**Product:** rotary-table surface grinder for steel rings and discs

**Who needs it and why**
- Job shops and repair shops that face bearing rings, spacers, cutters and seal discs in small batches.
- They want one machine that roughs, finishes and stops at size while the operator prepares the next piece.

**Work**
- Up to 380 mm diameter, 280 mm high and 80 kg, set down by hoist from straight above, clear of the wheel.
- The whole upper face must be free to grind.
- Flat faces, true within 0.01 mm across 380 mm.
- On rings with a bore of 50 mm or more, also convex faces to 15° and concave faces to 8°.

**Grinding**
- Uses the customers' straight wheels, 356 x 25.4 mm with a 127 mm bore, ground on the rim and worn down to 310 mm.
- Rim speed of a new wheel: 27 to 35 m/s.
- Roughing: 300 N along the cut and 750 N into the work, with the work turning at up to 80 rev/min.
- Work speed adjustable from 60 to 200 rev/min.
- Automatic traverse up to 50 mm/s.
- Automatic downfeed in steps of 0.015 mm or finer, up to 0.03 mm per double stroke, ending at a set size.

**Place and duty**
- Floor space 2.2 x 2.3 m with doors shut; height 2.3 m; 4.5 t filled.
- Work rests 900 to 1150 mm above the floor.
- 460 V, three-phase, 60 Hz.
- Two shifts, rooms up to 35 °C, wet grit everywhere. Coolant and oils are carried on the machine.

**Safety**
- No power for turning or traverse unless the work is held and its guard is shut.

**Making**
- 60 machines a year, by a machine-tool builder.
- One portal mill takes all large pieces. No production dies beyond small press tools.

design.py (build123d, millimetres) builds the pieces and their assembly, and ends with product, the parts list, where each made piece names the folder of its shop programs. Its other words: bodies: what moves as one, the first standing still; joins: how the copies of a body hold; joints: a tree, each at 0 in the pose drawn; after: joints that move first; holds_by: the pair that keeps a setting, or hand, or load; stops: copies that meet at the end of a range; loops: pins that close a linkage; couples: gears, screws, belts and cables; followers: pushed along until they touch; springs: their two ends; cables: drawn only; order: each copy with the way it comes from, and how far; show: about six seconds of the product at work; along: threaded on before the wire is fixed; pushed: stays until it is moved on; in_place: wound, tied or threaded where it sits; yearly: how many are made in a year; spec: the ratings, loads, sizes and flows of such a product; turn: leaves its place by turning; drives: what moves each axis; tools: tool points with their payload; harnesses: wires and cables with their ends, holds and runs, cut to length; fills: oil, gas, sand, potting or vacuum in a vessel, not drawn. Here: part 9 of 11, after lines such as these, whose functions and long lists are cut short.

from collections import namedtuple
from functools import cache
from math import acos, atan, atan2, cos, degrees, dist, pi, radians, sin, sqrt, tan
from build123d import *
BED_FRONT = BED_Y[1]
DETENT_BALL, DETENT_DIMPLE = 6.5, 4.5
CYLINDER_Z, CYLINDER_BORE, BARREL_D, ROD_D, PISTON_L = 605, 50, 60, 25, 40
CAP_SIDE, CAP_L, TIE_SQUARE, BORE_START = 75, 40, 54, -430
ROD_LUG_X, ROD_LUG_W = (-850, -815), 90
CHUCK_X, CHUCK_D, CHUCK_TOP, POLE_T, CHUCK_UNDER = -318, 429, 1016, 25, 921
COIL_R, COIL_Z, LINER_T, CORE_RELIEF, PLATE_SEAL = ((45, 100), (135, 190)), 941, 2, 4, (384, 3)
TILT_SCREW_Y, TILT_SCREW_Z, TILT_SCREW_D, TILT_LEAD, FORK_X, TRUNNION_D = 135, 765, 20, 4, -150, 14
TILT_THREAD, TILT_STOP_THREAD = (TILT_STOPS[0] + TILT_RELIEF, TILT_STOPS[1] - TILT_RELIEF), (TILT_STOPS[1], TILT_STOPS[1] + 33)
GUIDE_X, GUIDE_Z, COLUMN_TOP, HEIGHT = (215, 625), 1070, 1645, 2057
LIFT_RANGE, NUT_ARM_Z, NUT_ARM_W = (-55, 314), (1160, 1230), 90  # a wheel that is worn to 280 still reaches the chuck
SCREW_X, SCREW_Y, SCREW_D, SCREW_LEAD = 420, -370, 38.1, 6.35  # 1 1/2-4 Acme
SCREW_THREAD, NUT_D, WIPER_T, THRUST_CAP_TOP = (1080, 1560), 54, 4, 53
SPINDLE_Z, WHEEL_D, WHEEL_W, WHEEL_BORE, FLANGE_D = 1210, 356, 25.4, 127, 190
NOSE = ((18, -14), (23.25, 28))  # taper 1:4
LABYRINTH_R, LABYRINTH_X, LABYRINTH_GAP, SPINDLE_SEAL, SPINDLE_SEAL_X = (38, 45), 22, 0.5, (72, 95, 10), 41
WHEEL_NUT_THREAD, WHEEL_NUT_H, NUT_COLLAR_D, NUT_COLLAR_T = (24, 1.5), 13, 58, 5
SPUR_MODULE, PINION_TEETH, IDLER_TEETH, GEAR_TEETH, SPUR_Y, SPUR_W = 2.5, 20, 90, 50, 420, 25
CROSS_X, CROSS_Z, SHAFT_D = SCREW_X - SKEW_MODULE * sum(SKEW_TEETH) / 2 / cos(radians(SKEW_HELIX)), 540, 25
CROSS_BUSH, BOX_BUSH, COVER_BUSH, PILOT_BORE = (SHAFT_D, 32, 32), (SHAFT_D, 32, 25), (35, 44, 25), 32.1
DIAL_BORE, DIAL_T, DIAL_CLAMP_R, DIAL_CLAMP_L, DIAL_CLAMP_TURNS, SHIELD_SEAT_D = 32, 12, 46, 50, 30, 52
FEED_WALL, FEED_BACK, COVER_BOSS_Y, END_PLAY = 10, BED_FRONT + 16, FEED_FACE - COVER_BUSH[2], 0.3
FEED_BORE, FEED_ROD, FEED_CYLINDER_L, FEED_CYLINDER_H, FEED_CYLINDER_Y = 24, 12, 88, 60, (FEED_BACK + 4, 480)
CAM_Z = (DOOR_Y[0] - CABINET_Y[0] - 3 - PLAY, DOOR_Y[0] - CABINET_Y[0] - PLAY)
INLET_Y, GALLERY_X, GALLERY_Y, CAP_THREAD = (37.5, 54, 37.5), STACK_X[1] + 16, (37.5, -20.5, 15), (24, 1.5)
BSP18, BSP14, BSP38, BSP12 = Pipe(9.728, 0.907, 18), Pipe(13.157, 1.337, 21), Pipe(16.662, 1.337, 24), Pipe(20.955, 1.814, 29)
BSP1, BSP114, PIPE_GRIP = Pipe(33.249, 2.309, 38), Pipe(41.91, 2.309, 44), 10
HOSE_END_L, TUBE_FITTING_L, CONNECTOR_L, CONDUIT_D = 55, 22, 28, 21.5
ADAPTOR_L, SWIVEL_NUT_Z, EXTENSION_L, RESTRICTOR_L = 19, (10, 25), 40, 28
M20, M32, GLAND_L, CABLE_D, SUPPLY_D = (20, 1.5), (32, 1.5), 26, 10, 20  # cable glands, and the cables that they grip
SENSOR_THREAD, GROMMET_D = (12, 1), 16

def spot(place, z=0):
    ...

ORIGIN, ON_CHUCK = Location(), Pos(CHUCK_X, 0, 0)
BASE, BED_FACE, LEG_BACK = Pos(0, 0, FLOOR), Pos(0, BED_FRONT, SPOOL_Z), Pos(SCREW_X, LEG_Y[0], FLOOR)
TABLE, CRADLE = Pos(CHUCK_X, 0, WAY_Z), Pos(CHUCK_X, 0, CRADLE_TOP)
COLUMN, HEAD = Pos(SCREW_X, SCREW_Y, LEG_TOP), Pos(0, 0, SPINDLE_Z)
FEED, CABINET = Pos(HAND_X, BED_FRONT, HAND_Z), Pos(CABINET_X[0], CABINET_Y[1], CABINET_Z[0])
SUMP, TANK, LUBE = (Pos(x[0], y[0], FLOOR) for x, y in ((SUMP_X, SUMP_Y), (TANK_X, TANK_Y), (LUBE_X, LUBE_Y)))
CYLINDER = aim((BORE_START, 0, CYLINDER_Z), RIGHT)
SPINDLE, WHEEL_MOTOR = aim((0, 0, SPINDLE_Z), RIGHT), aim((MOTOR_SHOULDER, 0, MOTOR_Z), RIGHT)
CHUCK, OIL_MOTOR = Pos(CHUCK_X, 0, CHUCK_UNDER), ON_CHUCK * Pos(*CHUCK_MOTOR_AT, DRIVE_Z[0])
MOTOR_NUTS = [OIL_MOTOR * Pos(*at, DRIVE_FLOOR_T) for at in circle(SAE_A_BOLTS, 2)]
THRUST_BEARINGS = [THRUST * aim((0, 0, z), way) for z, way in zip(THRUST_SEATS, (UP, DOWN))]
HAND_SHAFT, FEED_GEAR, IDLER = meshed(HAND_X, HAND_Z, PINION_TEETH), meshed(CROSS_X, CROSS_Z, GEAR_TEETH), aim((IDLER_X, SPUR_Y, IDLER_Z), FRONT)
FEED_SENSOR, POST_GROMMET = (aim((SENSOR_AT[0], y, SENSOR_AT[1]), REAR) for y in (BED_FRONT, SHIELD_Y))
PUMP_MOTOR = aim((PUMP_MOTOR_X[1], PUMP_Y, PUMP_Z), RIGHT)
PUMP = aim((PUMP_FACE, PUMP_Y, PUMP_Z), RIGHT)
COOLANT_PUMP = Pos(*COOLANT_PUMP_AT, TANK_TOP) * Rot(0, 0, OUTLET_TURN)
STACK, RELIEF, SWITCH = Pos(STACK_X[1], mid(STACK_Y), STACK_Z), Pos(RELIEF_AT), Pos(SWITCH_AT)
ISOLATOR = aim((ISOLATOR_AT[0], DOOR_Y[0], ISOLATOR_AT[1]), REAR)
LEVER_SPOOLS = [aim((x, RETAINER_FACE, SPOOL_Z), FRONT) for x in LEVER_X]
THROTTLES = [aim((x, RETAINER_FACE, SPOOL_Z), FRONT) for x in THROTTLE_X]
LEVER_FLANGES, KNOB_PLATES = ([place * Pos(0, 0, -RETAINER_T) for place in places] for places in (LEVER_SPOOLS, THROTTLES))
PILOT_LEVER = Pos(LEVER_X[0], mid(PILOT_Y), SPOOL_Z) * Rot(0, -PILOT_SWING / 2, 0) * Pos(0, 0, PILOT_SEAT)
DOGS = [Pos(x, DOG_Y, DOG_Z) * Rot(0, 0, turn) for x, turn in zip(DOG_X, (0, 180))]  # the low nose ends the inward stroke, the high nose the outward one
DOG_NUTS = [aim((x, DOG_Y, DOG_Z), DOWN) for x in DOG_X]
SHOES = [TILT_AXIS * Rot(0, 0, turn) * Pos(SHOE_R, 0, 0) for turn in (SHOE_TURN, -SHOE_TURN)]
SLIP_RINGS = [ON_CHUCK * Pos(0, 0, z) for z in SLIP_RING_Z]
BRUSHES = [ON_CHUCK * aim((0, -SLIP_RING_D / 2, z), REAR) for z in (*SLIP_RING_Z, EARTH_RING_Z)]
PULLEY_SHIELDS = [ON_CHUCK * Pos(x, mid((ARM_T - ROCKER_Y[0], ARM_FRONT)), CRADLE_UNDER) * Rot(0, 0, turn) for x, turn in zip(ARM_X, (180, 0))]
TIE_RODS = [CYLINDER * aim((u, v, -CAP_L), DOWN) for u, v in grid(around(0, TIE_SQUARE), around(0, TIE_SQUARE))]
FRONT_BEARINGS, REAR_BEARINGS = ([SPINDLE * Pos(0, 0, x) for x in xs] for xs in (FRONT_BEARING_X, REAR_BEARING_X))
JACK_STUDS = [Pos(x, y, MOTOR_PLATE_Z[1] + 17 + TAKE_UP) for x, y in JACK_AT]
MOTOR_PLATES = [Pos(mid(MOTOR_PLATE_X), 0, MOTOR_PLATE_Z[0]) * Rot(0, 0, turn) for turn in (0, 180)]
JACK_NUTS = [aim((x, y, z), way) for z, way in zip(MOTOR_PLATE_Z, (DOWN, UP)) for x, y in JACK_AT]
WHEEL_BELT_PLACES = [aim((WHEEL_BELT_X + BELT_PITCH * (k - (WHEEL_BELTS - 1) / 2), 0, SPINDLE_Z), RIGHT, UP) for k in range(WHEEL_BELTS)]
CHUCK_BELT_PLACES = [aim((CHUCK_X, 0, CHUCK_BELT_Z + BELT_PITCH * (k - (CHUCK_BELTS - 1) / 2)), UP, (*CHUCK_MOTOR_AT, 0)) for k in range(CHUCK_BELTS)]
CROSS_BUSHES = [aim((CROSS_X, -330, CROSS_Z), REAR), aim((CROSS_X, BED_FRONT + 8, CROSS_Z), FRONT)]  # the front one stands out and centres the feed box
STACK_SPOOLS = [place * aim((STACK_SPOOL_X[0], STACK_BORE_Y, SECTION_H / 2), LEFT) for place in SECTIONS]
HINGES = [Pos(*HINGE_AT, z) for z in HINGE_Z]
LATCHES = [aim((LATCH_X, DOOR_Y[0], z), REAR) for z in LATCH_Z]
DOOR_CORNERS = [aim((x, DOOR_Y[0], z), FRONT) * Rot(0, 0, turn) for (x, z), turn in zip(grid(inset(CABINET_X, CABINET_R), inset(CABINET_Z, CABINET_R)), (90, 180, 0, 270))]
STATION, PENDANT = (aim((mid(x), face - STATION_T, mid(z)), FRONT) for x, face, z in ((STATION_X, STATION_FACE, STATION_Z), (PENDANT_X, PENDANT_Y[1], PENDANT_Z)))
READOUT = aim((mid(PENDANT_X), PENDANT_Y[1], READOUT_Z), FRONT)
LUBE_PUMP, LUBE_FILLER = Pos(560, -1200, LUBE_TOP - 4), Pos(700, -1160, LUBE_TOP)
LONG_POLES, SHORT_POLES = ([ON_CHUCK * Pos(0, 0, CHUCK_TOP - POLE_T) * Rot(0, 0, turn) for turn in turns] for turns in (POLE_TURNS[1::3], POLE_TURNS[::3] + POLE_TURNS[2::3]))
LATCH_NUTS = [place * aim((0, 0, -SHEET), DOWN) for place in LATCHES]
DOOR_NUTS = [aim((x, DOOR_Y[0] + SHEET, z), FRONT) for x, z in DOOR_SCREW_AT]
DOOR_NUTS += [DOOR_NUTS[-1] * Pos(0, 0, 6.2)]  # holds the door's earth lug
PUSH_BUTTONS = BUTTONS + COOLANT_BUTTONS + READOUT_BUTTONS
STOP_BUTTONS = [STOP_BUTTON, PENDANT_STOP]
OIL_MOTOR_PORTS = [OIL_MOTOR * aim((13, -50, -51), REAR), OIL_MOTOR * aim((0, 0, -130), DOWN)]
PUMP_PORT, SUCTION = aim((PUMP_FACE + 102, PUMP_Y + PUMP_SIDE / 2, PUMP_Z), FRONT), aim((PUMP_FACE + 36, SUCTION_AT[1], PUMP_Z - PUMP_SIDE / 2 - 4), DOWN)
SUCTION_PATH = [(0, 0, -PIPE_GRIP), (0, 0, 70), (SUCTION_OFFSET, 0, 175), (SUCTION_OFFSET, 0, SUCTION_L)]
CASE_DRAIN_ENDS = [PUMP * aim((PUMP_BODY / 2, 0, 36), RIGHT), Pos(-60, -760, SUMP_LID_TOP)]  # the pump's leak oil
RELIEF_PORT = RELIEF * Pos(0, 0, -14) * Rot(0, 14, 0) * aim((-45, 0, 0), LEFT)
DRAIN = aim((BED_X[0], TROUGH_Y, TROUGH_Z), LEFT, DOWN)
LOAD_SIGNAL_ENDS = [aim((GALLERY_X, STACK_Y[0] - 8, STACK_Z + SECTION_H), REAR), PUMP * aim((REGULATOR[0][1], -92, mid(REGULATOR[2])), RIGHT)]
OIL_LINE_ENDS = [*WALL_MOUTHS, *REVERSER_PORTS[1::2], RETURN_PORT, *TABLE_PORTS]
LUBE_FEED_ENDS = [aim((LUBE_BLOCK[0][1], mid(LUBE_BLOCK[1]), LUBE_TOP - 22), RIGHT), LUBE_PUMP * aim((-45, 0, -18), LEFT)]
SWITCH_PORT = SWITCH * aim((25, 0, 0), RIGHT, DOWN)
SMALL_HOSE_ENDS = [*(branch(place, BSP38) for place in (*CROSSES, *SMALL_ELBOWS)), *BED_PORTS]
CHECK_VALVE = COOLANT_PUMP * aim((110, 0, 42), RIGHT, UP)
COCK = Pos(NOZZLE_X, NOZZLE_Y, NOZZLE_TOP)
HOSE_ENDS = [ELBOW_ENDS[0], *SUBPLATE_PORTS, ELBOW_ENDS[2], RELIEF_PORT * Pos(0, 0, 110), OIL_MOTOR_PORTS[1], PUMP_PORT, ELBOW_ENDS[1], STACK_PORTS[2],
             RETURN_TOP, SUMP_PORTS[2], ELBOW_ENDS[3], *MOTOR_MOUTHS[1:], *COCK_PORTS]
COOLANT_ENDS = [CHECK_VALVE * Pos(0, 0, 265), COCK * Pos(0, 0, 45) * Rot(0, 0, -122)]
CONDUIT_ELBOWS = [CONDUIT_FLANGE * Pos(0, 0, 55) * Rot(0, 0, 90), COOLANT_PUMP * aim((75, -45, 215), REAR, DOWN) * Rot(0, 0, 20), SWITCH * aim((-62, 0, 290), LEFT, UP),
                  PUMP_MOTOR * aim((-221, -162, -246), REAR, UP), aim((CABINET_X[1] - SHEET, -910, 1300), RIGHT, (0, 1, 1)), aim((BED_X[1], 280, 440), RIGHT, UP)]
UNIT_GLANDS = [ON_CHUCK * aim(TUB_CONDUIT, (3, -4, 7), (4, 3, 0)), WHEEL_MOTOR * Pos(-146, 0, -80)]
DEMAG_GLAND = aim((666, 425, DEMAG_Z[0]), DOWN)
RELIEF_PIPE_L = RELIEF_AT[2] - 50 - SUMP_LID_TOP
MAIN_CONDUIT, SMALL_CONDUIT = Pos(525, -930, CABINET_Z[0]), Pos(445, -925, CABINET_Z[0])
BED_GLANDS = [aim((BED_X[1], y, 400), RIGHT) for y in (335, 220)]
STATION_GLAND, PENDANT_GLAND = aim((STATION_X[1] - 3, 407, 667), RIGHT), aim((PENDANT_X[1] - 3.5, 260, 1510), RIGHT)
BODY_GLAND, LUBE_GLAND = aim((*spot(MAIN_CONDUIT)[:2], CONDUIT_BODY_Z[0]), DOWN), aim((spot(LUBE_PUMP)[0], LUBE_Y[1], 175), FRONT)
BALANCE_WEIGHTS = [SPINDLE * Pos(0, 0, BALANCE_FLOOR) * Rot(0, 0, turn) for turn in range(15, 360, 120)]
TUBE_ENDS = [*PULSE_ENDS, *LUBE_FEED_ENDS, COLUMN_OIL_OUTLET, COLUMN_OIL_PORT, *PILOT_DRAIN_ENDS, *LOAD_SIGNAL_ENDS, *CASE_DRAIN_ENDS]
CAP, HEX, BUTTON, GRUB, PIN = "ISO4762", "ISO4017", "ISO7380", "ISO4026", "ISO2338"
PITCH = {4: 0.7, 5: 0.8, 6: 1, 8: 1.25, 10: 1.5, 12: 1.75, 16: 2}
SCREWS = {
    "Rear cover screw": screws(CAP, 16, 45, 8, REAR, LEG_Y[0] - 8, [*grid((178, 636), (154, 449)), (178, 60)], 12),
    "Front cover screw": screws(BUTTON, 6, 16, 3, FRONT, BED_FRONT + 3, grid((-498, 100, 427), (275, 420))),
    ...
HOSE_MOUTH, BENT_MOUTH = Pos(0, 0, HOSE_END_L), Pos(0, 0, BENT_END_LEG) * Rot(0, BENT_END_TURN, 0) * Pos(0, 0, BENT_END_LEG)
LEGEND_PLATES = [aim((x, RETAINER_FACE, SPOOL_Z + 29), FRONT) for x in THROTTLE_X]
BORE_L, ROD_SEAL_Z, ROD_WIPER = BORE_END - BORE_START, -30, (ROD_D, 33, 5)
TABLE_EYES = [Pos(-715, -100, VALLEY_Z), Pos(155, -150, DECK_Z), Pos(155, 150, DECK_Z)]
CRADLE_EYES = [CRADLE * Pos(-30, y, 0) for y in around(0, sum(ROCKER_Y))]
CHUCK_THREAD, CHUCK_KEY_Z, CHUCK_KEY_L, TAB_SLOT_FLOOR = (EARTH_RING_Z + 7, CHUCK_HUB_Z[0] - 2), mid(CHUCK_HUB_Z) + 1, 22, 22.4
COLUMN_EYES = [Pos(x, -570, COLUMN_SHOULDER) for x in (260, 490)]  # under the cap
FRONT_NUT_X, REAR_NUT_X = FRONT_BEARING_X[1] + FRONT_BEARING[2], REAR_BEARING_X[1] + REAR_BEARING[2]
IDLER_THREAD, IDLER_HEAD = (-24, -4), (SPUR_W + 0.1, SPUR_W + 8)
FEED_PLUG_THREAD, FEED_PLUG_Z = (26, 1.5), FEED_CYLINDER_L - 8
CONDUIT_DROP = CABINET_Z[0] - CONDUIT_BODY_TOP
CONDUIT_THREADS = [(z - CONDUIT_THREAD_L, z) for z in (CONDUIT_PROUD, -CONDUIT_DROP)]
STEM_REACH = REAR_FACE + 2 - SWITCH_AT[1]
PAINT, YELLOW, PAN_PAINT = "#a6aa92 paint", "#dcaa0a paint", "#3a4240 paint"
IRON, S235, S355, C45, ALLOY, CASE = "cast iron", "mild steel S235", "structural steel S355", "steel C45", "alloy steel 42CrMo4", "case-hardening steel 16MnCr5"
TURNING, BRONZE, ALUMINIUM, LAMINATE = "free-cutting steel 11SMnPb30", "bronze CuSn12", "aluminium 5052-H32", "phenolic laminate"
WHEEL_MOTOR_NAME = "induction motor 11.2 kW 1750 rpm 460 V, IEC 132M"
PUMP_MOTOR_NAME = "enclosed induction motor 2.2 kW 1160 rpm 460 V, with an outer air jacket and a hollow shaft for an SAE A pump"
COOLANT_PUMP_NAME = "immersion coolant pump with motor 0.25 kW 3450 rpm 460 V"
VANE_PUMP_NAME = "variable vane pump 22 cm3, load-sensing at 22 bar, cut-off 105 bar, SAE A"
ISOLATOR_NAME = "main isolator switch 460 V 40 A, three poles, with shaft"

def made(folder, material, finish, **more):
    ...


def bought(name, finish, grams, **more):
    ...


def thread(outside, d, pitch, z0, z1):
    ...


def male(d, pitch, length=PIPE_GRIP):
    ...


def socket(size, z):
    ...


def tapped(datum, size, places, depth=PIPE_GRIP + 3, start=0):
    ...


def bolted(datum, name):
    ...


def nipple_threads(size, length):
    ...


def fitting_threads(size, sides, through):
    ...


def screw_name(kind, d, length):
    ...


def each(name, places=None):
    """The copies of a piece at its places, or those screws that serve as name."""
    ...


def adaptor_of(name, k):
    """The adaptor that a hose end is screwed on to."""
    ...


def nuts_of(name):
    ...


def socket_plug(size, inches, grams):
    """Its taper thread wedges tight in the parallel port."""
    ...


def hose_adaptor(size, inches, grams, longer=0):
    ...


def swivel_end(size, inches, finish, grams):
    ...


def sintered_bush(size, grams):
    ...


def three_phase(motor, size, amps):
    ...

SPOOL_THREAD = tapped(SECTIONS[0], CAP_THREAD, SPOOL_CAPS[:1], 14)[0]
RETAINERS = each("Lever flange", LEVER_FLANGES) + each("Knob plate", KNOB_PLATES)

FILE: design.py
LINE_ENDS = {"Hose end": (HOSE_ENDS, HOSE_MOUTH), "Coolant hose end": (COOLANT_ENDS[:1], HOSE_MOUTH), "Bent hose end": (COOLANT_ENDS[1:], BENT_MOUTH),
             "Small hose end": (SMALL_HOSE_ENDS, HOSE_MOUTH), "Oil line end": (OIL_LINE_ENDS, HOSE_MOUTH), "Tube fitting": (TUBE_ENDS, Pos(0, 0, TUBE_FITTING_L))}
STEM_THREAD = {**male(*BSP38[:2]), "from": [0, STEM_REACH, 0], "to": [0, STEM_REACH + PIPE_GRIP, 0]}
GRIND_START, GRIND_END, TOUCH = 110, 313, CHUCK_TOP + WHEEL_D / 2 - SPINDLE_Z
POLE_GAPS = each("Long pole gap", LONG_POLES) + each("Short pole gap", SHORT_POLES)
PORT_FLOOR = Pos(0, 0, -PIPE_GRIP - 4)
BUTTON_COPIES = [*zip(each("Push button", PUSH_BUTTONS), PUSH_BUTTONS), *zip(each("Stop button", STOP_BUTTONS), STOP_BUTTONS)]
COOLANT_WIRES, OIL_PUMP_WIRES, WHEEL_WIRES = three_phase("M3", "1.5 mm2", 0.7), three_phase("M2", "1.5 mm2", 4.8), three_phase("M1", "6 mm2", 20)
CONTROL_WIRE, NEUTRAL_WIRE, DIRECT_WIRE, EARTH_WIRE = (f"1 mm2 {colour} flex" for colour in ("red", "white", "blue", "green-yellow"))
STATION_WAY, PENDANT_WAY = spot(STATION_GLAND)[1:], spot(PENDANT_GLAND)[1:]
PANEL_FITTED = each("Tie mount screw")[-1]  # the cabinet is wired once this is in
ROTARY_SPOOLS, STACK_SECTIONS = ["Pilot spool-1", "Start spool-1", "Chuck throttle-1", "Table throttle-1"], ["Inlet section-1", "Valve section-1", "Chuck section-1"]
STACK_VALVES = list(zip(["foot valve", "supply valve", "make-up valve"], ["Foot spool-1", "Reducing spool-1", "Reducing spool-2"], ["Foot spring-1", "Reducing spring-1", "Foot spring-2"], STACK_SPOOLS))

product = {
    "name": "Rotary surface grinder",
    "yearly": 60,
    "pieces": {
        # Pan, base and control valve
        "Floor pan": made("floor_pan", S235, PAN_PAINT),
        "Base": made("base", IRON, PAINT, threads=tapped(BASE, BSP114, [DRAIN]) + tapped(BASE, M20, BED_GLANDS)),
        "Screw bush": made("screw_bush", BRONZE, "bronze"),
        "Cross shaft bush": sintered_bush(CROSS_BUSH, 65),
        "Control valve": made("control_valve", IRON, PAINT),
        "Reversing spool": made("reversing_spool", CASE, "steel"),
        "Control plug": socket_plug(BSP18, "1/8", 5),
        "Spool plug": socket_plug(BSP1, "1", 58),
        "Pilot spool": made("pilot_spool", CASE, "steel", threads=tapped(LEVER_SPOOLS[0], (10, PITCH[10]), [PILOT_LEVER], 17)),
        "Start spool": made("start_spool", CASE, "steel"),
        "Chuck throttle": made("chuck_throttle", CASE, "steel"),
        "Table throttle": made("table_throttle", CASE, "steel"),
        "Spool seal": {"bought": "ORING 25.5x2.5"},
        "Detent ball": {"bought": f"BALL {DETENT_BALL}"},
        "Detent spring": made("detent_spring", "spring steel", "steel"),
        "Oil line end": swivel_end(BSP38, "3/8", "steel", 80),
        "Tube fitting": bought("compression fitting 6 x G1/8", "brass", 28, threads=[male(*BSP18[:2])]),
        "Feed restrictor": bought("one-way restrictor G1/8, jet 0.8, free return", "steel", 35, threads=nipple_threads(BSP18, RESTRICTOR_L)),
        "Pilot lever": made("pilot_lever", C45, "blackened steel", threads=[thread(True, 10, PITCH[10], -3, -14)]),
        "Lever flange": made("lever_flange", S235, PAINT),
        "Knob plate": made("knob_plate", S235, PAINT),
        "Legend plate": made("legend_plate", ALUMINIUM, "aluminium"),
        "Throttle knob": made("throttle_knob", TURNING, "steel"),
        "Reverse hub": made("reverse_hub", IRON, PAINT),
        "Start hub": made("start_hub", IRON, PAINT),
        "Ball handle": bought("ball handle M10 x 100", "black plastic", 110, threads=[male(10, 1.5, 16)]),
        "Front cover": made("front_cover", S235, PAINT),
        "Chart plate": made("chart_plate", ALUMINIUM, "aluminium"),
        "Hatch": made("hatch", S235, PAINT),
        "Hatch plate": made("hatch_plate", S235, PAINT),
        "Leg flange": made("leg_flange", IRON, PAINT),
        # Table and cylinder
        "Piston rod": made("piston_rod", C45, "chrome", threads=[thread(True, 16, 2, 5, 32), thread(True, 16, 2, ROD_LUG_X[0] - BORE_START + 6, ROD_LUG_X[0] - BORE_START - 20)]),
        "Piston": made("piston", IRON, "cast iron", threads=[thread(False, 16, 2, 0, PISTON_L)]),
        "Piston seal": {"bought": "ORING 44.5x3"},
        "Rod cap": made("rod_cap", IRON, PAINT),
        "Rod seal": {"bought": "ORING 24.5x3"},
        "Rod wiper": bought("rod wiper 25 x 33 x 5", "black rubber", 2, material="rubber NBR"),
        "Barrel": made("barrel", S355, "steel"),
        "Blind cap": made("blind_cap", IRON, PAINT, threads=tapped(CYLINDER, (8, 1.25), TIE_RODS, CAP_L + BORE_L + 30, CAP_L + BORE_L + 8)),
        "Tie rod": {"bought": "ROD M8x445"},
        "Tie rod nut": {"bought": "ISO4032 M8"},
        "Table": made("table", IRON, PAINT, threads=tapped(TABLE, (12, PITCH[12]), TABLE_EYES, 26)),
        "Rod nut": {"bought": "ISO4032 M16"},
        "Flat wiper": made("flat_wiper", "rubber NBR", "black rubber"),
        "Vee wiper": made("vee_wiper", "rubber NBR", "black rubber"),
        "Flat wiper plate": made("flat_wiper_plate", S235, "zinc steel"),
        "Vee wiper plate": made("vee_wiper_plate", S235, "zinc steel"),
        "Dog nut": bought("T-nut 10 M8", "blackened steel", 12, threads=[thread(False, 8, 1.25, -16, -4)]),
        "Dog": made("dog", C45, "blackened steel"),
        "Apron": made("apron", S235, PAINT),
        "End apron": made("end_apron", S235, PAINT),
        "Rear apron": made("rear_apron", S235, PAINT),
        "Tilt bracket": made("tilt_bracket", IRON, PAINT),
        "Tilt screw": made("tilt_screw", C45, "steel", threads=[thread(True, TILT_SCREW_D, TILT_LEAD, *TILT_THREAD), thread(True, 16, PITCH[16], *TILT_STOP_THREAD)]),
        "Tilt nut": made("tilt_nut", BRONZE, "bronze", threads=[thread(False, TILT_SCREW_D, TILT_LEAD, -16, 16)]),
        "Tilt handwheel": made("tilt_handwheel", IRON, "blackened steel"),
        "Tilt handle": bought("machine handle 80, M8", "steel", 90, threads=[male(8, 1.25, 10)]),
        # Cradle, tub and chuck
        "Cradle": made("cradle", IRON, PAINT, threads=tapped(CRADLE, (12, PITCH[12]), CRADLE_EYES, 20)),
        "Upper chuck cup": bought("taper roller bearing 32014", "steel", 340),
        "Upper chuck cone": bought("taper roller bearing 32014", "steel", 500),
        "Lower chuck cup": bought("taper roller bearing 32012", "steel", 240),
        "Lower chuck cone": bought("taper roller bearing 32012", "steel", 350),
        "Drive housing": made("drive_housing", IRON, PAINT),
        "Oil motor": bought("hydraulic orbit motor 40 cm3, SAE A", PAINT, 5600, threads=tapped(OIL_MOTOR, BSP12, OIL_MOTOR_PORTS)),
        "Motor nut": bought("T-nut 12 M10", "blackened steel", 21, threads=[thread(False, 10, PITCH[10], -7, 7)]),
        "Oil motor shaft": bought("hydraulic orbit motor 40 cm3, SAE A", "steel", 500),
        "Oil motor key": bought("parallel key 8 x 7 x 32", "steel", 13),
        "Oil motor pulley": made("oil_motor_pulley", IRON, "cast iron"),
        "Chuck belt": bought("V-belt SPA 1272", "black rubber", 150, material="rubber"),
        "Drive lid": made("drive_lid", IRON, PAINT),
        "Tub": made("tub", IRON, PAINT),
        "Chuck body": made("chuck_body", S235, "steel"),
        "Inner coil liner": made("inner_coil_liner", "G10 laminate", "green plastic"),
        "Outer coil liner": made("outer_coil_liner", "G10 laminate", "green plastic"),
        "Inner coil": made("inner_coil", "copper winding", "copper"),
        "Outer coil": made("outer_coil", "copper winding", "copper"),
        "Inner potting": made("inner_potting", "cast epoxy", "brown plastic"),
        "Outer potting": made("outer_potting", "cast epoxy", "brown plastic"),
        "Pole plate": made("pole_plate", S235, "steel"),
        "Long pole gap": made("long_pole_gap", "cast epoxy", "dark grey plastic"),
        "Short pole gap": made("short_pole_gap", "cast epoxy", "dark grey plastic"),
        "Pole plate seal": {"bought": "ORING {}x{}".format(*PLATE_SEAL)},
        "Chuck spindle": made("chuck_spindle", ALLOY, "steel", threads=[thread(True, 50, 1.5, *(z - CHUCK_UNDER for z in CHUCK_THREAD))]),
        "V-ring": bought("V-ring seal for a shaft of 110", "black rubber", 14, material="rubber NBR"),
        "Seal sleeve": made("seal_sleeve", CASE, "steel"),
        "Chuck seal": bought("lip seal 72 x 95 x 10", "black rubber", 45, material="rubber NBR"),
        "Chuck key": bought("parallel key 16 x 10 x 22", "steel", 24),
        "Chuck pulley": made("chuck_pulley", IRON, "cast iron"),
        "Chuck tab washer": bought("tab washer MB10", "steel", 16),
        "Chuck locknut": bought("locknut KM10", "steel", 150, threads=[thread(False, 50, 1.5, 0, 11)]),
        "Slip sleeve": made("slip_sleeve", LAMINATE, "brown plastic"),
        "Slip ring": made("slip_ring", BRONZE, "bronze"),
        "Brush arm": made("brush_arm", S235, "zinc steel"),
        "Brush holder": made("brush_holder", LAMINATE, "brown plastic"),
        "Earth ring": made("earth_ring", BRONZE, "bronze"),
        "Collector end": made("collector_end", S235, "zinc steel"),
        "Collector cover": made("collector_cover", S235, "zinc steel"),
        "Collector cap": made("collector_cap", S235, "zinc steel"),
        "Pulley shield": made("pulley_shield", S235, "zinc steel"),
        "Brush": bought("sprung carbon brush 6 x 6 in cartridge, 5 A", "black plastic", 15),
        "Cable clip": bought("P-clip 6 for M5", "zinc steel", 3),
        "Motor skirt": made("motor_skirt", S235, PAINT),
        "Clamp shoe": made("clamp_shoe", C45, "blackened steel"),
        "Tilt scale": made("tilt_scale", ALUMINIUM, "aluminium"),
        "Top band": made("top_band", IRON, YELLOW),
        "Front baffle": made("front_baffle", S235, PAINT),
        "Corner plate": made("corner_plate", S235, PAINT),
        "Dresser": bought("diamond dresser, shank 11", "steel", 55),
        "Chuck controller": bought("magnetic chuck controller 110 V DC 300 W with current relay", PAINT, 5000, threads=bolted(CRADLE, "Controller screw")),
        "Guard pin": bought("hardened dowel pin 12 x 120", "steel", 106),
        "Guard catch": bought("pot magnet 16 x 4.5 with M4 stud, 95 N", "zinc steel", 7, threads=[male(4, PITCH[4], 6)]),
        # Column, slide and feed screw
        "Column": made("column", IRON, PAINT, threads=tapped(COLUMN, (16, PITCH[16]), COLUMN_EYES, 25)),
        "Column cap": made("column_cap", IRON, PAINT),
        "Wheel slide": made("wheel_slide", IRON, PAINT),
        "Feed nut": made("feed_nut", BRONZE, "bronze", threads=[thread(False, SCREW_D, SCREW_LEAD, -14, NUT_ARM_Z[1] - NUT_ARM_Z[0])]),
        "Gib": made("gib", IRON, "cast iron"),
        "Keeper": made("keeper", IRON, PAINT),
        "Gib nut": {"bought": "ISO4032 M10"},
        "Slide wiper": made("slide_wiper", "rubber NBR", "black rubber"),
        "Slot cover": made("slot_cover", S235, PAINT),
        "Feed screw": made("feed_screw", ALLOY, "steel", threads=[thread(True, SCREW_D, SCREW_LEAD, *[z - CROSS_Z for z in SCREW_THREAD]), thread(True, 30, 1.5, COLUMN_TOP + 28 - CROSS_Z, COLUMN_TOP + 40 - CROSS_Z)]),
        "Thrust housing": made("thrust_housing", IRON, PAINT),
        "Thrust housing washer": bought("thrust ball bearing 51206", "steel", 70),
        "Thrust shaft washer": bought("thrust ball bearing 51206", "steel", 70),
        "Feed screw locknut": bought("locknut KMK6 with locking insert", "steel", 60, threads=[thread(False, 30, 1.5, 0, 9)]),
        "Thrust cap": made("thrust_cap", TURNING, PAINT),
        "Screw gear": made("screw_gear", "bronze CuAl10", "bronze"),
        "Cross pinion": made("cross_pinion", C45, "steel"),
        "Cross shaft": made("cross_shaft", C45, "steel"),
        "Rear cover": made("rear_cover", IRON, PAINT),
        "Splash guard": made("splash_guard", S235, PAINT),
        "Splash flange": made("splash_flange", S235, PAINT),
        "Splash stay": made("splash_stay", S235, PAINT),
        # Feed box
        "Feed box": made("feed_box", IRON, PAINT, threads=tapped(FEED, (16, PITCH[16]), [IDLER], SPUR_Y - BED_FRONT, END_PLAY) + tapped(FEED, SENSOR_THREAD, [FEED_SENSOR], FEED_BACK - BED_FRONT)),
        "Feed box bush": sintered_bush(BOX_BUSH, 50),
        "Feed gear": made("feed_gear", C45, "steel"),
        "Idler gear": made("idler_gear", IRON, "cast iron"),
        "Idler stud": made("idler_stud", C45, "steel", threads=[thread(True, 16, PITCH[16], *IDLER_THREAD)]),
        "Handwheel shaft": made("handwheel_shaft", C45, "steel"),
        "Ratchet": made("ratchet", C45, "blackened steel"),
        "Feed piston": made("feed_piston", C45, "steel"),
        "Feed piston seal": {"bought": "ORING 20.3x2"},
        "Piston spring": made("piston_spring", "spring steel", "steel"),
        "Pawl spring": made("pawl_spring", "spring steel", "steel"),
        "Feed cylinder": made("feed_cylinder", IRON, "cast iron", threads=[thread(False, *FEED_PLUG_THREAD, FEED_CYLINDER_L, FEED_PLUG_Z)]),
        "Feed cylinder plug": bought("socket plug DIN 906, taper thread M26 x 1.5", "blackened steel", 30, threads=[male(*FEED_PLUG_THREAD, FEED_CYLINDER_L - FEED_PLUG_Z)]),
        "Pawl": made("pawl", "tool steel O1", "blackened steel"),
        "Pawl shield": made("pawl_shield", C45, "blackened steel"),
        "Feed selector": made("feed_selector", TURNING, "blackened steel"),
        "Selector seal": {"bought": "ORING 8.3x2"},
        "Selector crank": made("selector_crank", TURNING, "steel"),
        "Oil tube": made("oil_tube", "copper", "copper"),
        "Feed sensor": bought("two-channel gear tooth sensor M12 x 1, 24 V 20 mA", "zinc steel", 45, threads=[male(*SENSOR_THREAD, 60)]),
        "Grommet": bought("rubber grommet 10 x 16 x 3", "black rubber", 2, material="rubber NBR"),
        "Feed cover": made("feed_cover", IRON, PAINT),
        "Feed cover bush": sintered_bush(COVER_BUSH, 90),
        "Dial plate": made("dial_plate", ALUMINIUM, "aluminium"),
        "Shaft cap": made("shaft_cap", S235, "steel"),
        "Feed knob": bought("fluted knob 44, M10", "blackened steel", 60, threads=[male(10, 1.5, 10)]),
        "Feed top knob": bought("fluted knob 26, M8", PAINT, 30, threads=[male(8, 1.25, 10)]),
        "Oil cup": bought("oil cup M8", "steel", 70, material="brass C360", threads=[male(8, 1.25, 10)]),
        "Dial": made("dial", TURNING, "steel"),
        "Handwheel": made("handwheel", "aluminium A356", "aluminium"),
        "Crank handle": bought("machine handle 28 x 80, M8", "steel", 200, threads=[male(8, 1.25, 10)]),
        "Handwheel knob": bought("fluted knob 56, M10 x 50", "blackened steel", 170, threads=[male(10, 1.5, DIAL_CLAMP_L)]),
        # Wheel head
        "Tall cover": made("tall_cover", S235, PAINT),
        "Tall cover front": made("tall_cover_front", S235, PAINT),
        "Tall cover foot": made("tall_cover_foot", S235, PAINT),
        "Tall cover top": made("tall_cover_top", S235, PAINT),
        "Wheel spindle": made("wheel_spindle", ALLOY, "steel", threads=[thread(True, 24, 1.5, -30, NOSE[0][1] - 3), thread(True, 60, 2, FRONT_NUT_X + 2, FRONT_NUT_X + 14), thread(True, 50, 1.5, REAR_NUT_X + 2, REAR_NUT_X + 14)]),
        "Front bearing inner": bought("angular contact bearing 7212 P4", "steel", 330),
        "Front bearing outer": bought("angular contact bearing 7212 P4", "steel", 450),
        "Inner spacer": made("inner_spacer", C45, "steel"),
        "Outer spacer": made("outer_spacer", C45, "steel"),
        "Front locknut": bought("locknut KMK12 with locking insert", "steel", 190, threads=[thread(False, 60, 2, 0, 13)]),
        "Spindle sleeve": made("spindle_sleeve", IRON, "cast iron"),
        "Front cap": made("front_cap", C45, "blackened steel"),
        "Rear bearing inner": bought("angular contact bearing 7210 P4", "steel", 200),
        "Rear bearing outer": bought("angular contact bearing 7210 P4", "steel", 270),
        "Rear locknut": bought("locknut KMK10 with locking insert", "steel", 160, threads=[thread(False, 50, 1.5, 0, 13)]),
        "Rear cap": made("rear_cap", C45, "blackened steel"),
        "Hood back": made("hood_back", S235, PAINT),
        "Hood band": made("hood_band", S235, PAINT),
        "Nozzle bracket": made("nozzle_bracket", S235, PAINT),
        "Wheel hub": made("wheel_hub", C45, "steel"),
        "Grinding wheel": bought("vitrified grinding wheel 356 x 25.4 x 127 with blotters", "#e8e4da paint", 4900),
        "Wheel flange": made("wheel_flange", C45, "steel"),
        "Balance weight": made("balance_weight", S235, "zinc steel"),
        "Wheel nut": made("wheel_nut", C45, "blackened steel", threads=[thread(False, *WHEEL_NUT_THREAD, 0, WHEEL_NUT_H)]),
        "Spindle seal": bought("lip seal {} x {} x {}".format(*SPINDLE_SEAL), "black rubber", 45, material="rubber FKM"),
        "Hood lid": made("hood_lid", "ductile iron", PAINT),
        "Nozzle pipe": made("nozzle_pipe", S235, "zinc steel", threads=[{**male(*BSP12[:2]), "from": spot(HEAD.inverse() * COCK), "to": spot(HEAD.inverse() * COCK, -PIPE_GRIP)}]),
        "Tommy screw": bought("tommy screw M8 x 30", "blackened steel", 50, threads=[thread(True, 8, 1.25, 30, 0)]),
        "Coolant cock": bought("plug cock G1/2", "brass", 250, threads=[thread(False, *BSP12[:2], -PIPE_GRIP, 3), socket(BSP12, 45)]),
        "Jack stud": {"bought": "ROD M16x105"},
        "Jack nut": {"bought": "ISO4032 M16"},
        "Motor plate": made("motor_plate", S235, PAINT),
        "Wheel motor": bought(WHEEL_MOTOR_NAME, PAINT, 86000, material=IRON, threads=tapped(WHEEL_MOTOR, BSP12, UNIT_GLANDS[1:])),
        "Wheel motor shaft": bought(WHEEL_MOTOR_NAME, "steel", 1400, threads=bolted(WHEEL_MOTOR, "Motor pulley screw")),
        "Belt plate": made("belt_plate", S235, PAINT),
        "Spindle key": bought("parallel key 12 x 8 x 50", "steel", 36),
        "Spindle pulley": made("spindle_pulley", IRON, "cast iron"),
        "Motor key": bought("parallel key 10 x 8 x 50", "steel", 30),
        "Motor pulley": made("motor_pulley", IRON, "cast iron"),
        "Pulley spacer": made("pulley_spacer", C45, "blackened steel"),
        "Pulley washer": made("pulley_washer", TURNING, "blackened steel"),
        "Lock washer": bought("wedge lock washer pair DIN 25201 for M12", "zinc steel", 3),
        "Wheel belt": bought("V-belt SPA 925", "black rubber", 108, material="rubber"),
        "Belt guard": made("belt_guard", "aluminium A356", PAINT),
        # Operator's guards and stations
        "Chuck guard": made("chuck_guard", S235, PAINT),
        "Guard knuckle": made("guard_knuckle", S235, PAINT),
        "Guard knob": bought("wing knob M6", "aluminium", 35, threads=[thread(False, 6, 1, 0, 13)]),
        "End plate": made("end_plate", S235, PAINT),
        "End guard": made("end_guard", S235, PAINT),
        "Demagnetiser foot": made("demagnetiser_foot", S235, PAINT),
        "Fixed shield": made("fixed_shield", S235, "grey paint"),
        "Pendant post": made("pendant_post", S235, PAINT),
        "Post plate": made("post_plate", S235, PAINT),
        "Outer shield": made("outer_shield", S235, "grey paint"),
        "Demagnetiser": bought("chuck demagnetiser 115 V 300 W", "light grey paint", 9000, threads=bolted(FEED, "Demagnetiser screw") + tapped(FEED, BSP12, [DEMAG_GLAND])),
        "Pendant box": made("pendant_box", "aluminium A356", "light grey paint"),
        "Pendant plate": made("pendant_plate", ALUMINIUM, "light grey paint"),
        "Readout": bought("panel size readout 115 V 10 W, with a counter input and 7 contact inputs", "light grey plastic", 450, threads=bolted(READOUT, "Readout screw") + bolted(READOUT, "Plate earth screw")),
        "Guard switch": bought("magnetic guard interlock switch 115 V 1 A", "red plastic", 30),
        "Guard magnet": bought("coded magnet in a plastic case, 52 x 16 x 14", "red plastic", 30),
        "Button box": made("button_box", IRON, PAINT, threads=tapped(STATION, M20, [STATION_GLAND], 13)),
        "Button plate": made("button_plate", ALUMINIUM, "aluminium"),
        "Push button": bought("push button 30 mm, 115 V 6 A", "black plastic", 90, threads=[male(30, 1.5, 16)]),
        "Stop button": bought("emergency stop button 30 mm, 115 V 6 A", "red plastic", 110, threads=[male(30, 1.5, 16)]),
        "Button nut": bought("panel nut M30 x 1.5", "zinc steel", 16, threads=[thread(False, 30, 1.5, 0, 5)]),
        # Hydraulic unit
        "Subplate": made("subplate", S235, PAINT),
        "Inlet section": made("inlet_section", IRON, PAINT, threads=[SPOOL_THREAD]),
        "Valve section": made("valve_section", IRON, PAINT, threads=[SPOOL_THREAD]),
        "Chuck section": made("chuck_section", IRON, PAINT, threads=[SPOOL_THREAD]),
        "Section seal": {"bought": "ORING 16x2"},
        "Drain seal": {"bought": "ORING 8x2"},
        "Valve plug": socket_plug(BSP14, "1/4", 10),
        "Foot spool": made("foot_spool", CASE, "steel"),
        "Foot spring": made("foot_spring", "spring steel", "steel"),
        "Reducing spool": made("reducing_spool", CASE, "steel"),
        "Reducing spring": made("reducing_spring", "spring steel", "steel"),
        "Spool cap": made("spool_cap", TURNING, "steel", threads=[thread(True, *CAP_THREAD, -3, -11)]),
        "Motor nipple": bought("extension G1/2 x 40", "steel", 90, threads=nipple_threads(BSP12, EXTENSION_L)),
        "Elbow": bought("street elbow G1/2", "blackened steel", 130, threads=fitting_threads(BSP12, [1], 0)),
        "Hose adaptor": hose_adaptor(BSP12, "1/2", 60),
        "Small hose adaptor": hose_adaptor(BSP38, "3/8", 45),

        "Long hose adaptor": hose_adaptor(BSP38, "3/8", 155, EXTENSION_L),
        "Hose end": swivel_end(BSP12, "1/2", "steel", 125),
        "Coolant hose end": swivel_end(BSP12, "1/2 for hose DN16", "steel", 125),
        "Bent hose end": swivel_end(BSP12, "1/2 for hose DN16, bent 45 degrees", "steel", 160),
        "Small hose end": swivel_end(BSP38, "3/8", PAINT, 80),
        "Reservoir": made("reservoir", IRON, PAINT),
        "Drain plug": socket_plug(BSP12, "1/2", 24),
        "Reservoir gasket": made("reservoir_gasket", "rubber NBR", "black rubber"),
        "Reservoir lid": made("reservoir_lid", S235, "dark grey paint"),
        "Drop pipe": made("drop_pipe", S235, "steel"),
        "Sight glass": bought("flanged oil sight glass 62", "steel", 350),
        "Filler": bought("oil filler with strainer and lid", PAINT, 900),
        "Sole plate": made("sole_plate", S235, PAINT),
        "Pump motor": bought(PUMP_MOTOR_NAME, PAINT, 72000, material=IRON, threads=tapped(PUMP_MOTOR, BSP12, CONDUIT_ELBOWS[3:4]) + bolted(PUMP_MOTOR, "Pump mount screw")),
        "Pump motor shaft": bought(PUMP_MOTOR_NAME, "steel", 430),
        "Pump mount": made("pump_mount", IRON, PAINT),
        "Vane pump": bought(VANE_PUMP_NAME, PAINT, 10000, threads=bolted(PUMP, "Pump cover screw") + tapped(PUMP, BSP12, [PUMP_PORT]) + tapped(PUMP, BSP1, [SUCTION]) + tapped(PUMP, BSP18, [LOAD_SIGNAL_ENDS[1], CASE_DRAIN_ENDS[0]])),
        "Vane pump shaft": bought(VANE_PUMP_NAME, "steel", 280),
        "Vane pump key": bought("parallel key 5/32 in square x 18", "steel", 3),
        "Suction pipe": made("suction_pipe", S235, PAINT, threads=[male(*BSP1[:2]), tapped(ORIGIN, BSP1, [Pos(SUCTION_PATH[-1])], PIPE_GRIP)[0] | {"male": True}]),
        "Pipe collar": made("pipe_collar", "rubber NBR", "black rubber"),
        "Suction elbow": bought("street elbow G1", "blackened steel", 260, threads=fitting_threads(BSP1, [1], 0)),
        "Strainer": bought("hooded suction strainer G1 with swivel union", "zinc steel", 400, threads=[thread(False, *BSP1[:2], 0, PIPE_GRIP + 3)]),
        "Strainer cover": made("strainer_cover", S235, PAINT),
        "Pump cover": made("pump_cover", IRON, PAINT),
        "Relief pipe": bought("pipe G1/2 x 374 with socket", "blackened steel", 520, threads=nipple_threads(BSP12, RELIEF_PIPE_L)),
        "Return pipe": bought("pipe G1/2 x 265 with socket", "blackened steel", 380, threads=nipple_threads(BSP12, 265)),
        "Breather": bought("breather on a G1/2 stand pipe", "brass", 500, threads=[male(*BSP12[:2])]),
        "Relief valve": bought("relief valve G1/2, 115 bar", "steel", 1700, threads=[thread(True, *BSP12[:2], -50, -50 - PIPE_GRIP), *tapped(RELIEF, BSP12, [RELIEF_PORT])]),
        "Union": bought("union G1/2", "steel", 450, threads=nipple_threads(BSP12, 110)),
        # Coolant
        "Tank shell": made("tank_shell", S235, PAINT),
        "Tank end": made("tank_end", S235, PAINT),
        "Tank baffle": made("tank_baffle", S235, PAINT),
        "Tank socket": made("tank_socket", S235, PAINT),
        "Tank deck": made("tank_deck", S235, PAINT),
        "Coolant pump": bought(COOLANT_PUMP_NAME, PAINT, 18000, material=IRON, threads=tapped(COOLANT_PUMP, BSP12, [CHECK_VALVE, CONDUIT_ELBOWS[1]])),
        "Coolant impeller": bought(COOLANT_PUMP_NAME, "steel", 450),
        "Tank lid": made("tank_lid", S235, "grey paint"),
        "Funnel": made("funnel", S235, PAINT),
        "Check valve": bought("swing check valve G1/2 with union", PAINT, 1500, threads=nipple_threads(BSP12, 265)),
        "Drain pipe": made("drain_pipe", S235, PAINT, threads=[male(*BSP114[:2])]),
        # Way lubricator
        "Lubricator shell": made("lubricator_shell", S235, PAINT),
        "Lubricator end": made("lubricator_end", S235, PAINT),
        "Lubricator back": made("lubricator_back", S235, PAINT),
        "Lubricator lid": made("lubricator_lid", S235, PAINT, threads=tapped(LUBE, BSP12, [LUBE_FILLER], 4)),
        "Lubricator block": made("lubricator_block", S235, PAINT),
        "Lubricator pump": bought("way oil pump 115 V 25 W with bypass at 1.5 bar", "steel", 2200, threads=bolted(LUBE_PUMP, "Lubricator pump screw") + tapped(LUBE_PUMP, BSP18, LUBE_FEED_ENDS[1:])),
        "Lubricator plate": made("lubricator_plate", ALUMINIUM, "aluminium"),
        "Lubricator cap": bought("filler plug G1/2", PAINT, 150, threads=[male(*BSP12[:2])]),
        "Switch stem": bought("pressure snubber with tee, G3/8", "#5a382c paint", 1300, threads=[STEM_THREAD, *tapped(SWITCH, BSP38, [SWITCH_PORT]), thread(True, *BSP12[:2], 185, 195)]),
        "Pressure switch": bought("oil pressure switch 115 V 5 A", "#56636e paint", 1500, threads=[thread(False, *BSP12[:2], 185, 198), *tapped(SWITCH, BSP12, CONDUIT_ELBOWS[2:3])]),
        "Short nipple": bought("extension G3/8 x 24", PAINT, 45, threads=nipple_threads(BSP38, 24)),
        "Cross": bought("street cross G3/8", PAINT, 140, threads=fitting_threads(BSP38, [1, -1], 1)),
        "Tee": bought("street tee G3/8", PAINT, 110, threads=fitting_threads(BSP38, [1], 1)),
        "Long nipple": bought("extension G3/8 x 40", PAINT, 60, threads=nipple_threads(BSP38, EXTENSION_L)),
        "Meter plug": bought("press-in oil metering jet 0.2 x 6 with screen", "brass", 5),
        "Small elbow": bought("street elbow G3/8", PAINT, 80, threads=fitting_threads(BSP38, [1], 0)),
        "Pipe plug": bought("plug G3/8", PAINT, 70, threads=[male(*BSP38[:2])]),
        "Air chamber": bought("pulsation damper G3/8, 4 bar", PAINT, 350, threads=[male(*BSP38[:2])]),
        "Gauge": bought("pressure gauge 90, 0-4 bar", "black paint", 380, threads=[male(*BSP38[:2])]),
        "Gauge dial": bought("pressure gauge 90, 0-4 bar", "white paint", 20),
        # Cabinet
        "Small conduit": made("small_conduit", S235, PAINT, threads=[thread(True, *BSP12[:2], *CONDUIT_THREADS[0])]),
        "Main conduit bush": bought("push-in insulating bush for 1 1/4 conduit", "white plastic", 2, material="PA6"),
        "Small conduit bush": bought("push-in insulating bush for 1/2 conduit", "white plastic", 1, material="PA6"),
        "Conduit nut": bought("conduit locknut G1 1/4", "zinc steel", 25, threads=[thread(False, *BSP114[:2], 0, 5)]),
        "Cabinet wall": made("cabinet_wall", S235, PAINT),
        "Latch wall": made("latch_wall", S235, PAINT),
        "Cabinet back": made("cabinet_back", S235, PAINT),
        "Cabinet frame": made("cabinet_frame", S235, PAINT),
        "Hose bracket": made("hose_bracket", S235, PAINT),
        "Door gasket": made("door_gasket", "foam", "black rubber"),
        "Panel washer": {"bought": "ISO7089 M10"},
        "Cabinet panel": made("cabinet_panel", "galvanised steel DX51D", "zinc steel"),
        "Angle connector": bought("conduit gland G1/2, 45 degrees", "zinc steel", 90, threads=[male(*BSP12[:2])]),
        "Connector nut": bought("conduit locknut G1/2", "zinc steel", 8, threads=[thread(False, *BSP12[:2], 0, 5)]),
        "Starter": bought("motor starter with circuit breaker and overload relay, 460 V, coil 115 V", "dark grey plastic", 1400),
        "Fuse block": bought("fuse block 3 x 40 A 600 V with distribution lugs", "black plastic", 600),
        "Transformer": bought("control transformer 460/115 V 750 VA, fused on both sides", "dark grey paint", 7000),
        "Rectifier": bought("rectifier 110 V DC 3 A", "aluminium", 500),
        "Terminal rail": bought("20 terminals 600 V on a 35 mm rail", "grey plastic", 450),
        "Control terminals": bought("24 terminals 300 V on a 35 mm rail", "grey plastic", 280),
        "Earth bar": bought("earth terminal bar, 3 x 16 mm2", "brass", 120, material="brass C360"),
        "Wiring duct": bought("slotted wiring duct 40 x 60", "grey plastic", 190, material="PVC"),
        "Duct cover": bought("snap-on cover for wiring duct 40", "grey plastic", 45, material="PVC"),
        "Tie mount": bought("cable tie saddle for two M4", "white plastic", 3, material="PA6"),
        "Cable gland": bought("cable gland M20 x 1.5", "zinc steel", 40, threads=[male(*M20)]),
        "Cable gland nut": bought("gland locknut M20 x 1.5", "zinc steel", 7, threads=[thread(False, *M20, 0, 5)]),
        "Supply gland": bought("cable gland M32 x 1.5", "zinc steel", 85, threads=[male(*M32)]),
        "Supply gland nut": bought("gland locknut M32 x 1.5", "zinc steel", 13, threads=[thread(False, *M32, 0, 5)]),
        "Small nut": {"bought": "ISO4032 M4"},
        "Cabinet door": made("cabinet_door", S235, PAINT),
        "Door corner": made("door_corner", "steel DC01", PAINT),
        "Lock tab": made("lock_tab", S235, PAINT),
        "Fixed hinge": bought("weld-on hinge 75 with loose pin", PAINT, 80, material=S235),
        "Door hinge": bought("weld-on hinge 75 with loose pin", PAINT, 30, material=S235),
        "Latch body": bought("quarter-turn latch, slotted", "zinc steel", 30, threads=[thread(True, 16, 1.5, 0, -20)]),
        "Latch spindle": bought("quarter-turn latch, slotted", "zinc steel", 35, threads=[thread(False, 4, 0.7, CAM_Z[0], CAM_Z[0] + 9.4)]),
        "Latch nut": bought("panel nut M16 x 1.5", "zinc steel", 8, threads=[thread(False, 16, 1.5, 0, 5)]),
        "Latch cam": bought("latch cam 40", "zinc steel", 16),
        "Door nut": {"bought": "ISO4032 M6"},
        "Isolator plate": made("isolator_plate", ALUMINIUM, "aluminium"),
        "Isolator": bought(ISOLATOR_NAME, "black plastic", 700),
        "Isolator shaft": bought(ISOLATOR_NAME, "zinc steel", 40),
        "Handle mount": bought("door coupling handle, lockable", "black plastic", 130, threads=bolted(ISOLATOR, "Isolator screw")),
        "Isolator handle": bought("door coupling handle, lockable", "steel", 250),
        "Conduit flange": made("conduit_flange", IRON, PAINT),
        "Bracket flange": made("bracket_flange", S235, PAINT),
        "Hose clip": made("hose_clip", S235, "zinc steel"),
        "Conduit body": bought("conduit body G1 1/4", PAINT, 1100, threads=tapped(LEG_BACK, BSP114, [MAIN_CONDUIT * Pos(0, 0, -CONDUIT_DROP)], 22) + tapped(LEG_BACK, M20, [BODY_GLAND], PIPE_GRIP)),
        "Main conduit": made("main_conduit", S235, PAINT, threads=[thread(True, *BSP114[:2], *span) for span in CONDUIT_THREADS]),
        "Conduit elbow": bought("conduit elbow G1/2", "zinc steel", 110, threads=fitting_threads(BSP12, [1], 0)),
        "Connector": bought("conduit gland G1/2", "zinc steel", 70, threads=[male(*BSP12[:2])]),
        **{screw_name(*s[:3]): {"bought": f"{s.kind} {'' if s.kind == PIN else 'M'}{s.d}x{s.length}"} for s in SCREWS.values()},
    },
    "bodies": {
        "frame": ["Base-1"],
        "reverse lever": ["Pilot spool-1", "Spool seal-1", "Pilot lever-1", "Reverse hub-1", each("Lever pin")[0], "Ball handle-1"],
        "start lever": ["Start spool-1", "Spool seal-2", "Start hub-1", each("Lever pin")[1], "Ball handle-2"],
        "chuck throttle": ["Chuck throttle-1", "Spool seal-3", "Throttle knob-1"],
        "table throttle": ["Table throttle-1", "Spool seal-4", "Throttle knob-2"],
        "reversing valve": ["Reversing spool-1"],
        "detent": ["Detent ball-1"],
        **{valve: [spool] for valve, spool, _, _ in STACK_VALVES},
        "table": ["Piston rod-1", "Piston-1", "Piston seal-1", "Table-1", "Rod nut-1", *each("Dog nut", DOG_NUTS), *each("Dog", DOGS), *each("Dog screw"), "Apron-1",
            *each("Apron screw"), "End apron-1", *each("End apron screw"), "Rear apron-1", *each("Rear apron screw"), "Tilt bracket-1", *each("Tilt bracket screw"),
            *each("Clamp shoe", SHOES), *each("Shoe screw"), "Tilt scale-1", "Flat wiper-1", "Vee wiper-1", "Flat wiper plate-1", "Vee wiper plate-1", *each("Wiper screw")],
        "tilt screw": ["Tilt screw-1", "Tilt handwheel-1", *each("Tilt wheel pin"), "Tilt handle-1", "Jack nut-9", "Jack nut-10"],
        "tilt nut": ["Tilt nut-1"],
        "cradle": ["Cradle-1", "Upper chuck cup-1", "Lower chuck cup-1", "Drive housing-1", *each("Drive housing screw"), "Oil motor-1", *each("Chuck belt", CHUCK_BELT_PLACES),
            "Drive lid-1", *each("Drive lid screw"), "Tub-1", *each("Tub screw"), "Brush arm-1", "Brush holder-1", *each("Brush holder screw"), *each("Brush arm screw"),
            *each("Brush", BRUSHES), "Motor skirt-1", *each("Motor skirt screw"), "Top band-1", *each("Band screw"), "Front baffle-1", *each("Baffle screw"),
            "Corner plate-1", *each("Corner plate screw"), "Dresser-1", *each("Dresser screw"), "Chuck controller-1", *each("Controller screw"), "Guard pin-1", "Motor nipple-1", "Elbow-1",
            "Hose adaptor-1", "Hose adaptor-6", "Small hose adaptor-6", "Hose end-1", "Hose end-6", "Small hose end-6", "Small elbow-4", "Connector-1", "Drain seal-3", *each("Oil motor screw"), *each("Motor nut", MOTOR_NUTS), "Guard catch-1", "Chuck seal-1", "Cable clip-1",
            *each("Cable clip screw"), "Guard switch-1", *each("Guard switch screw"), "Collector end-1", "Collector cover-1", "Collector cap-1", "Grommet-2", *each("Collector screw"),
                   *each("Arm flange screw"), *each("Pulley shield", PULLEY_SHIELDS), *each("Pulley shield screw")],
        "chuck": ["Upper chuck cone-1", "Lower chuck cone-1", "Chuck body-1", "Inner coil liner-1", "Outer coil liner-1", "Inner coil-1", "Outer coil-1", "Pole plate-1", *POLE_GAPS, "Pole plate seal-1",
            "Earth ring-1", *each("Pole plate screw"), "Chuck spindle-1", *each("Chuck screw"), "Chuck key-1", "Chuck pulley-1", "Chuck locknut-1",
            "Slip sleeve-1", *each("Slip ring", SLIP_RINGS), "Inner potting-1", "Outer potting-1", "V-ring-1", "Seal sleeve-1", "Chuck tab washer-1"],
        "oil motor": ["Oil motor shaft-1", "Oil motor key-1", "Oil motor pulley-1", *each("Oil pulley screw")],
        "slide": ["Wheel slide-1", "Slide wiper-1", "Slot cover-1", *each("Slot cover screw"),
            "Feed nut-1", *each("Feed nut screw"), *each("Front bearing outer", FRONT_BEARINGS), "Outer spacer-1", "Spindle sleeve-1", "Front cap-1", "Spindle seal-1",
            *each("Front cap screw"), *each("Rear bearing outer", REAR_BEARINGS), "Rear cap-1", *each("Rear cap screw"), *each("Sleeve screw"), "Hood back-1", "Hood band-1",
            "Nozzle bracket-1", *each("Hood screw"), "Hood lid-1", *each("Hood lid screw"), "Nozzle pipe-1", "Tommy screw-1", "Coolant cock-1", *each("Jack stud", JACK_STUDS),
            *each("Jack nut", JACK_NUTS), *each("Motor plate", MOTOR_PLATES), "Wheel motor-1", *each("Wheel motor screw"), "Belt plate-1",
            *each("Belt plate screw"), *each("Wheel belt", WHEEL_BELT_PLACES), "Belt guard-1", *each("Belt guard screw"), adaptor_of("Bent hose end", 1), "Bent hose end-1", "Connector-2"],
        "feed screw": ["Feed screw-1", *each("Thrust shaft washer", THRUST_BEARINGS), "Feed screw locknut-1", "Screw gear-1", *each("Screw gear pin")],
        "cross shaft": ["Cross pinion-1", "Cross shaft-1", *each("Cross pinion pin"), "Feed gear-1", *each("Feed gear pin")],
        "idler": ["Idler gear-1"],
        "handwheel": ["Handwheel shaft-1", "Handwheel-1", *each("Handwheel pin"), "Crank handle-1"],
        "dial clamp": ["Handwheel knob-1"],
        "dial": ["Ratchet-1", "Dial-1", *each("Dial screw")],
        "feed piston": ["Feed piston-1", "Feed piston seal-1", "Pawl spring-1", *each("Pawl pin")],
        "pawl": ["Pawl-1"],
        "pawl shield": ["Pawl shield-1"],
        "feed selector": ["Feed selector-1", "Selector seal-1", "Selector crank-1", *each("Crank pin")],
        "spindle": ["Wheel spindle-1", *each("Front bearing inner", FRONT_BEARINGS), "Inner spacer-1", "Front locknut-1", *each("Rear bearing inner", REAR_BEARINGS),
            "Rear locknut-1", "Wheel hub-1", "Grinding wheel-1", "Wheel flange-1", *each("Wheel flange screw"), "Wheel nut-1", "Spindle key-1", "Spindle pulley-1",
            "Pulley washer-1", "Lock washer-1", *each("Spindle pulley screw"), *each("Balance weight", BALANCE_WEIGHTS), *each("Balance screw")],
        "wheel motor": ["Wheel motor shaft-1", "Pulley spacer-1", "Motor key-1", "Motor pulley-1", "Pulley washer-2", "Lock washer-2", *each("Motor pulley screw")],
        "chuck guard": ["Chuck guard-1", "Guard knuckle-1", "Guard knob-1", *each("Guard knob screw"), "Guard magnet-1", *each("Guard magnet screw"), *nuts_of("Guard magnet screw")],
        "oil pump": ["Pump motor shaft-1", "Vane pump shaft-1", "Vane pump key-1"],
        "coolant pump": ["Coolant impeller-1"],
        "door": ["Cabinet door-1", *each("Door corner", DOOR_CORNERS), "Lock tab-1", *each("Door hinge", HINGES), *each("Latch body", LATCHES), *each("Latch nut", LATCH_NUTS), *each("Door screw"),
            *each("Door nut", DOOR_NUTS), "Isolator plate-1", "Handle mount-1", *each("Isolator screw")],
        "lower latch": ["Latch spindle-1", "Latch cam-1", each("Latch screw")[0]],
        "upper latch": ["Latch spindle-2", "Latch cam-2", each("Latch screw")[1]],
        "isolator": ["Isolator handle-1"],
        "isolator shaft": ["Isolator shaft-1"],
    },
    "joins": [
        ["Base-1", "Floor pan-1", "rests"],
        ["Screw bush-1", "Base-1", "press"],
        *[[copy, "Base-1", "press"] for copy in each("Cross shaft bush", CROSS_BUSHES)],
        *[[*pair, "press"] for pair in zip(each("Lever stop pin") + each("Throttle stop pin"), RETAINERS)],
        *[[copy, spool, "press"] for copy, spool in zip([*each("Lever pin"), *each("Throttle knob", THROTTLES)], ROTARY_SPOOLS)],
        *[[copy, "Base-1", "press"] for copy in each("Column dowel")],
        ["Rod wiper-1", "Rod cap-1", "press"],
        ["Tilt scale-1", "Table-1", "glue"],
        *[[*pair, "glue"] for pair in zip(each("Legend plate", LEGEND_PLATES), each("Knob plate", KNOB_PLATES))],
        *[[copy, "Tilt screw-1", "press"] for copy in each("Tilt wheel pin")],
        ["Upper chuck cup-1", "Cradle-1", "press"],
        ["Upper chuck cone-1", "Chuck spindle-1", "press"],
        ["Lower chuck cup-1", "Cradle-1", "press"],
        ["Lower chuck cone-1", "Chuck spindle-1", "press"],
        ["Seal sleeve-1", "Chuck spindle-1", "press"],
        ["V-ring-1", "Chuck spindle-1", "press"],  # stretched on
        ["Chuck seal-1", "Cradle-1", "press"],
        ["Spindle seal-1", "Front cap-1", "press"],
        *[[f"{side} potting-1", other, "glue"] for side in ("Inner", "Outer") for other in ("Chuck body-1", f"{side} coil-1", f"{side} coil liner-1")],
        *[[copy, "Pole plate-1", "glue"] for copy in POLE_GAPS],
        *[[copy, "Slip sleeve-1", "press"] for copy in each("Slip ring", SLIP_RINGS)],
        ["Slip sleeve-1", "Chuck spindle-1", "press"],  # sleeve and rings are also bedded in epoxy
        ["Earth ring-1", "Chuck spindle-1", "press"],
        ["Collector end-1", "Brush arm-1", "weld"],
        ["Collector cap-1", "Collector cover-1", "weld"],
        *[[copy, "Brush holder-1", "press"] for copy in each("Brush", BRUSHES)],
        ["Guard pin-1", "Tub-1", "press"],
        *[[copy, "Thrust housing-1", "press"] for copy in each("Thrust housing washer", THRUST_BEARINGS)],
        ["Thrust cap-1", "Thrust housing-1", "press"],
        *[[copy, "Feed screw-1", "press"] for copy in each("Screw gear pin")],
        *[[copy, "Cross shaft-1", "press"] for copy in each("Cross pinion pin")],
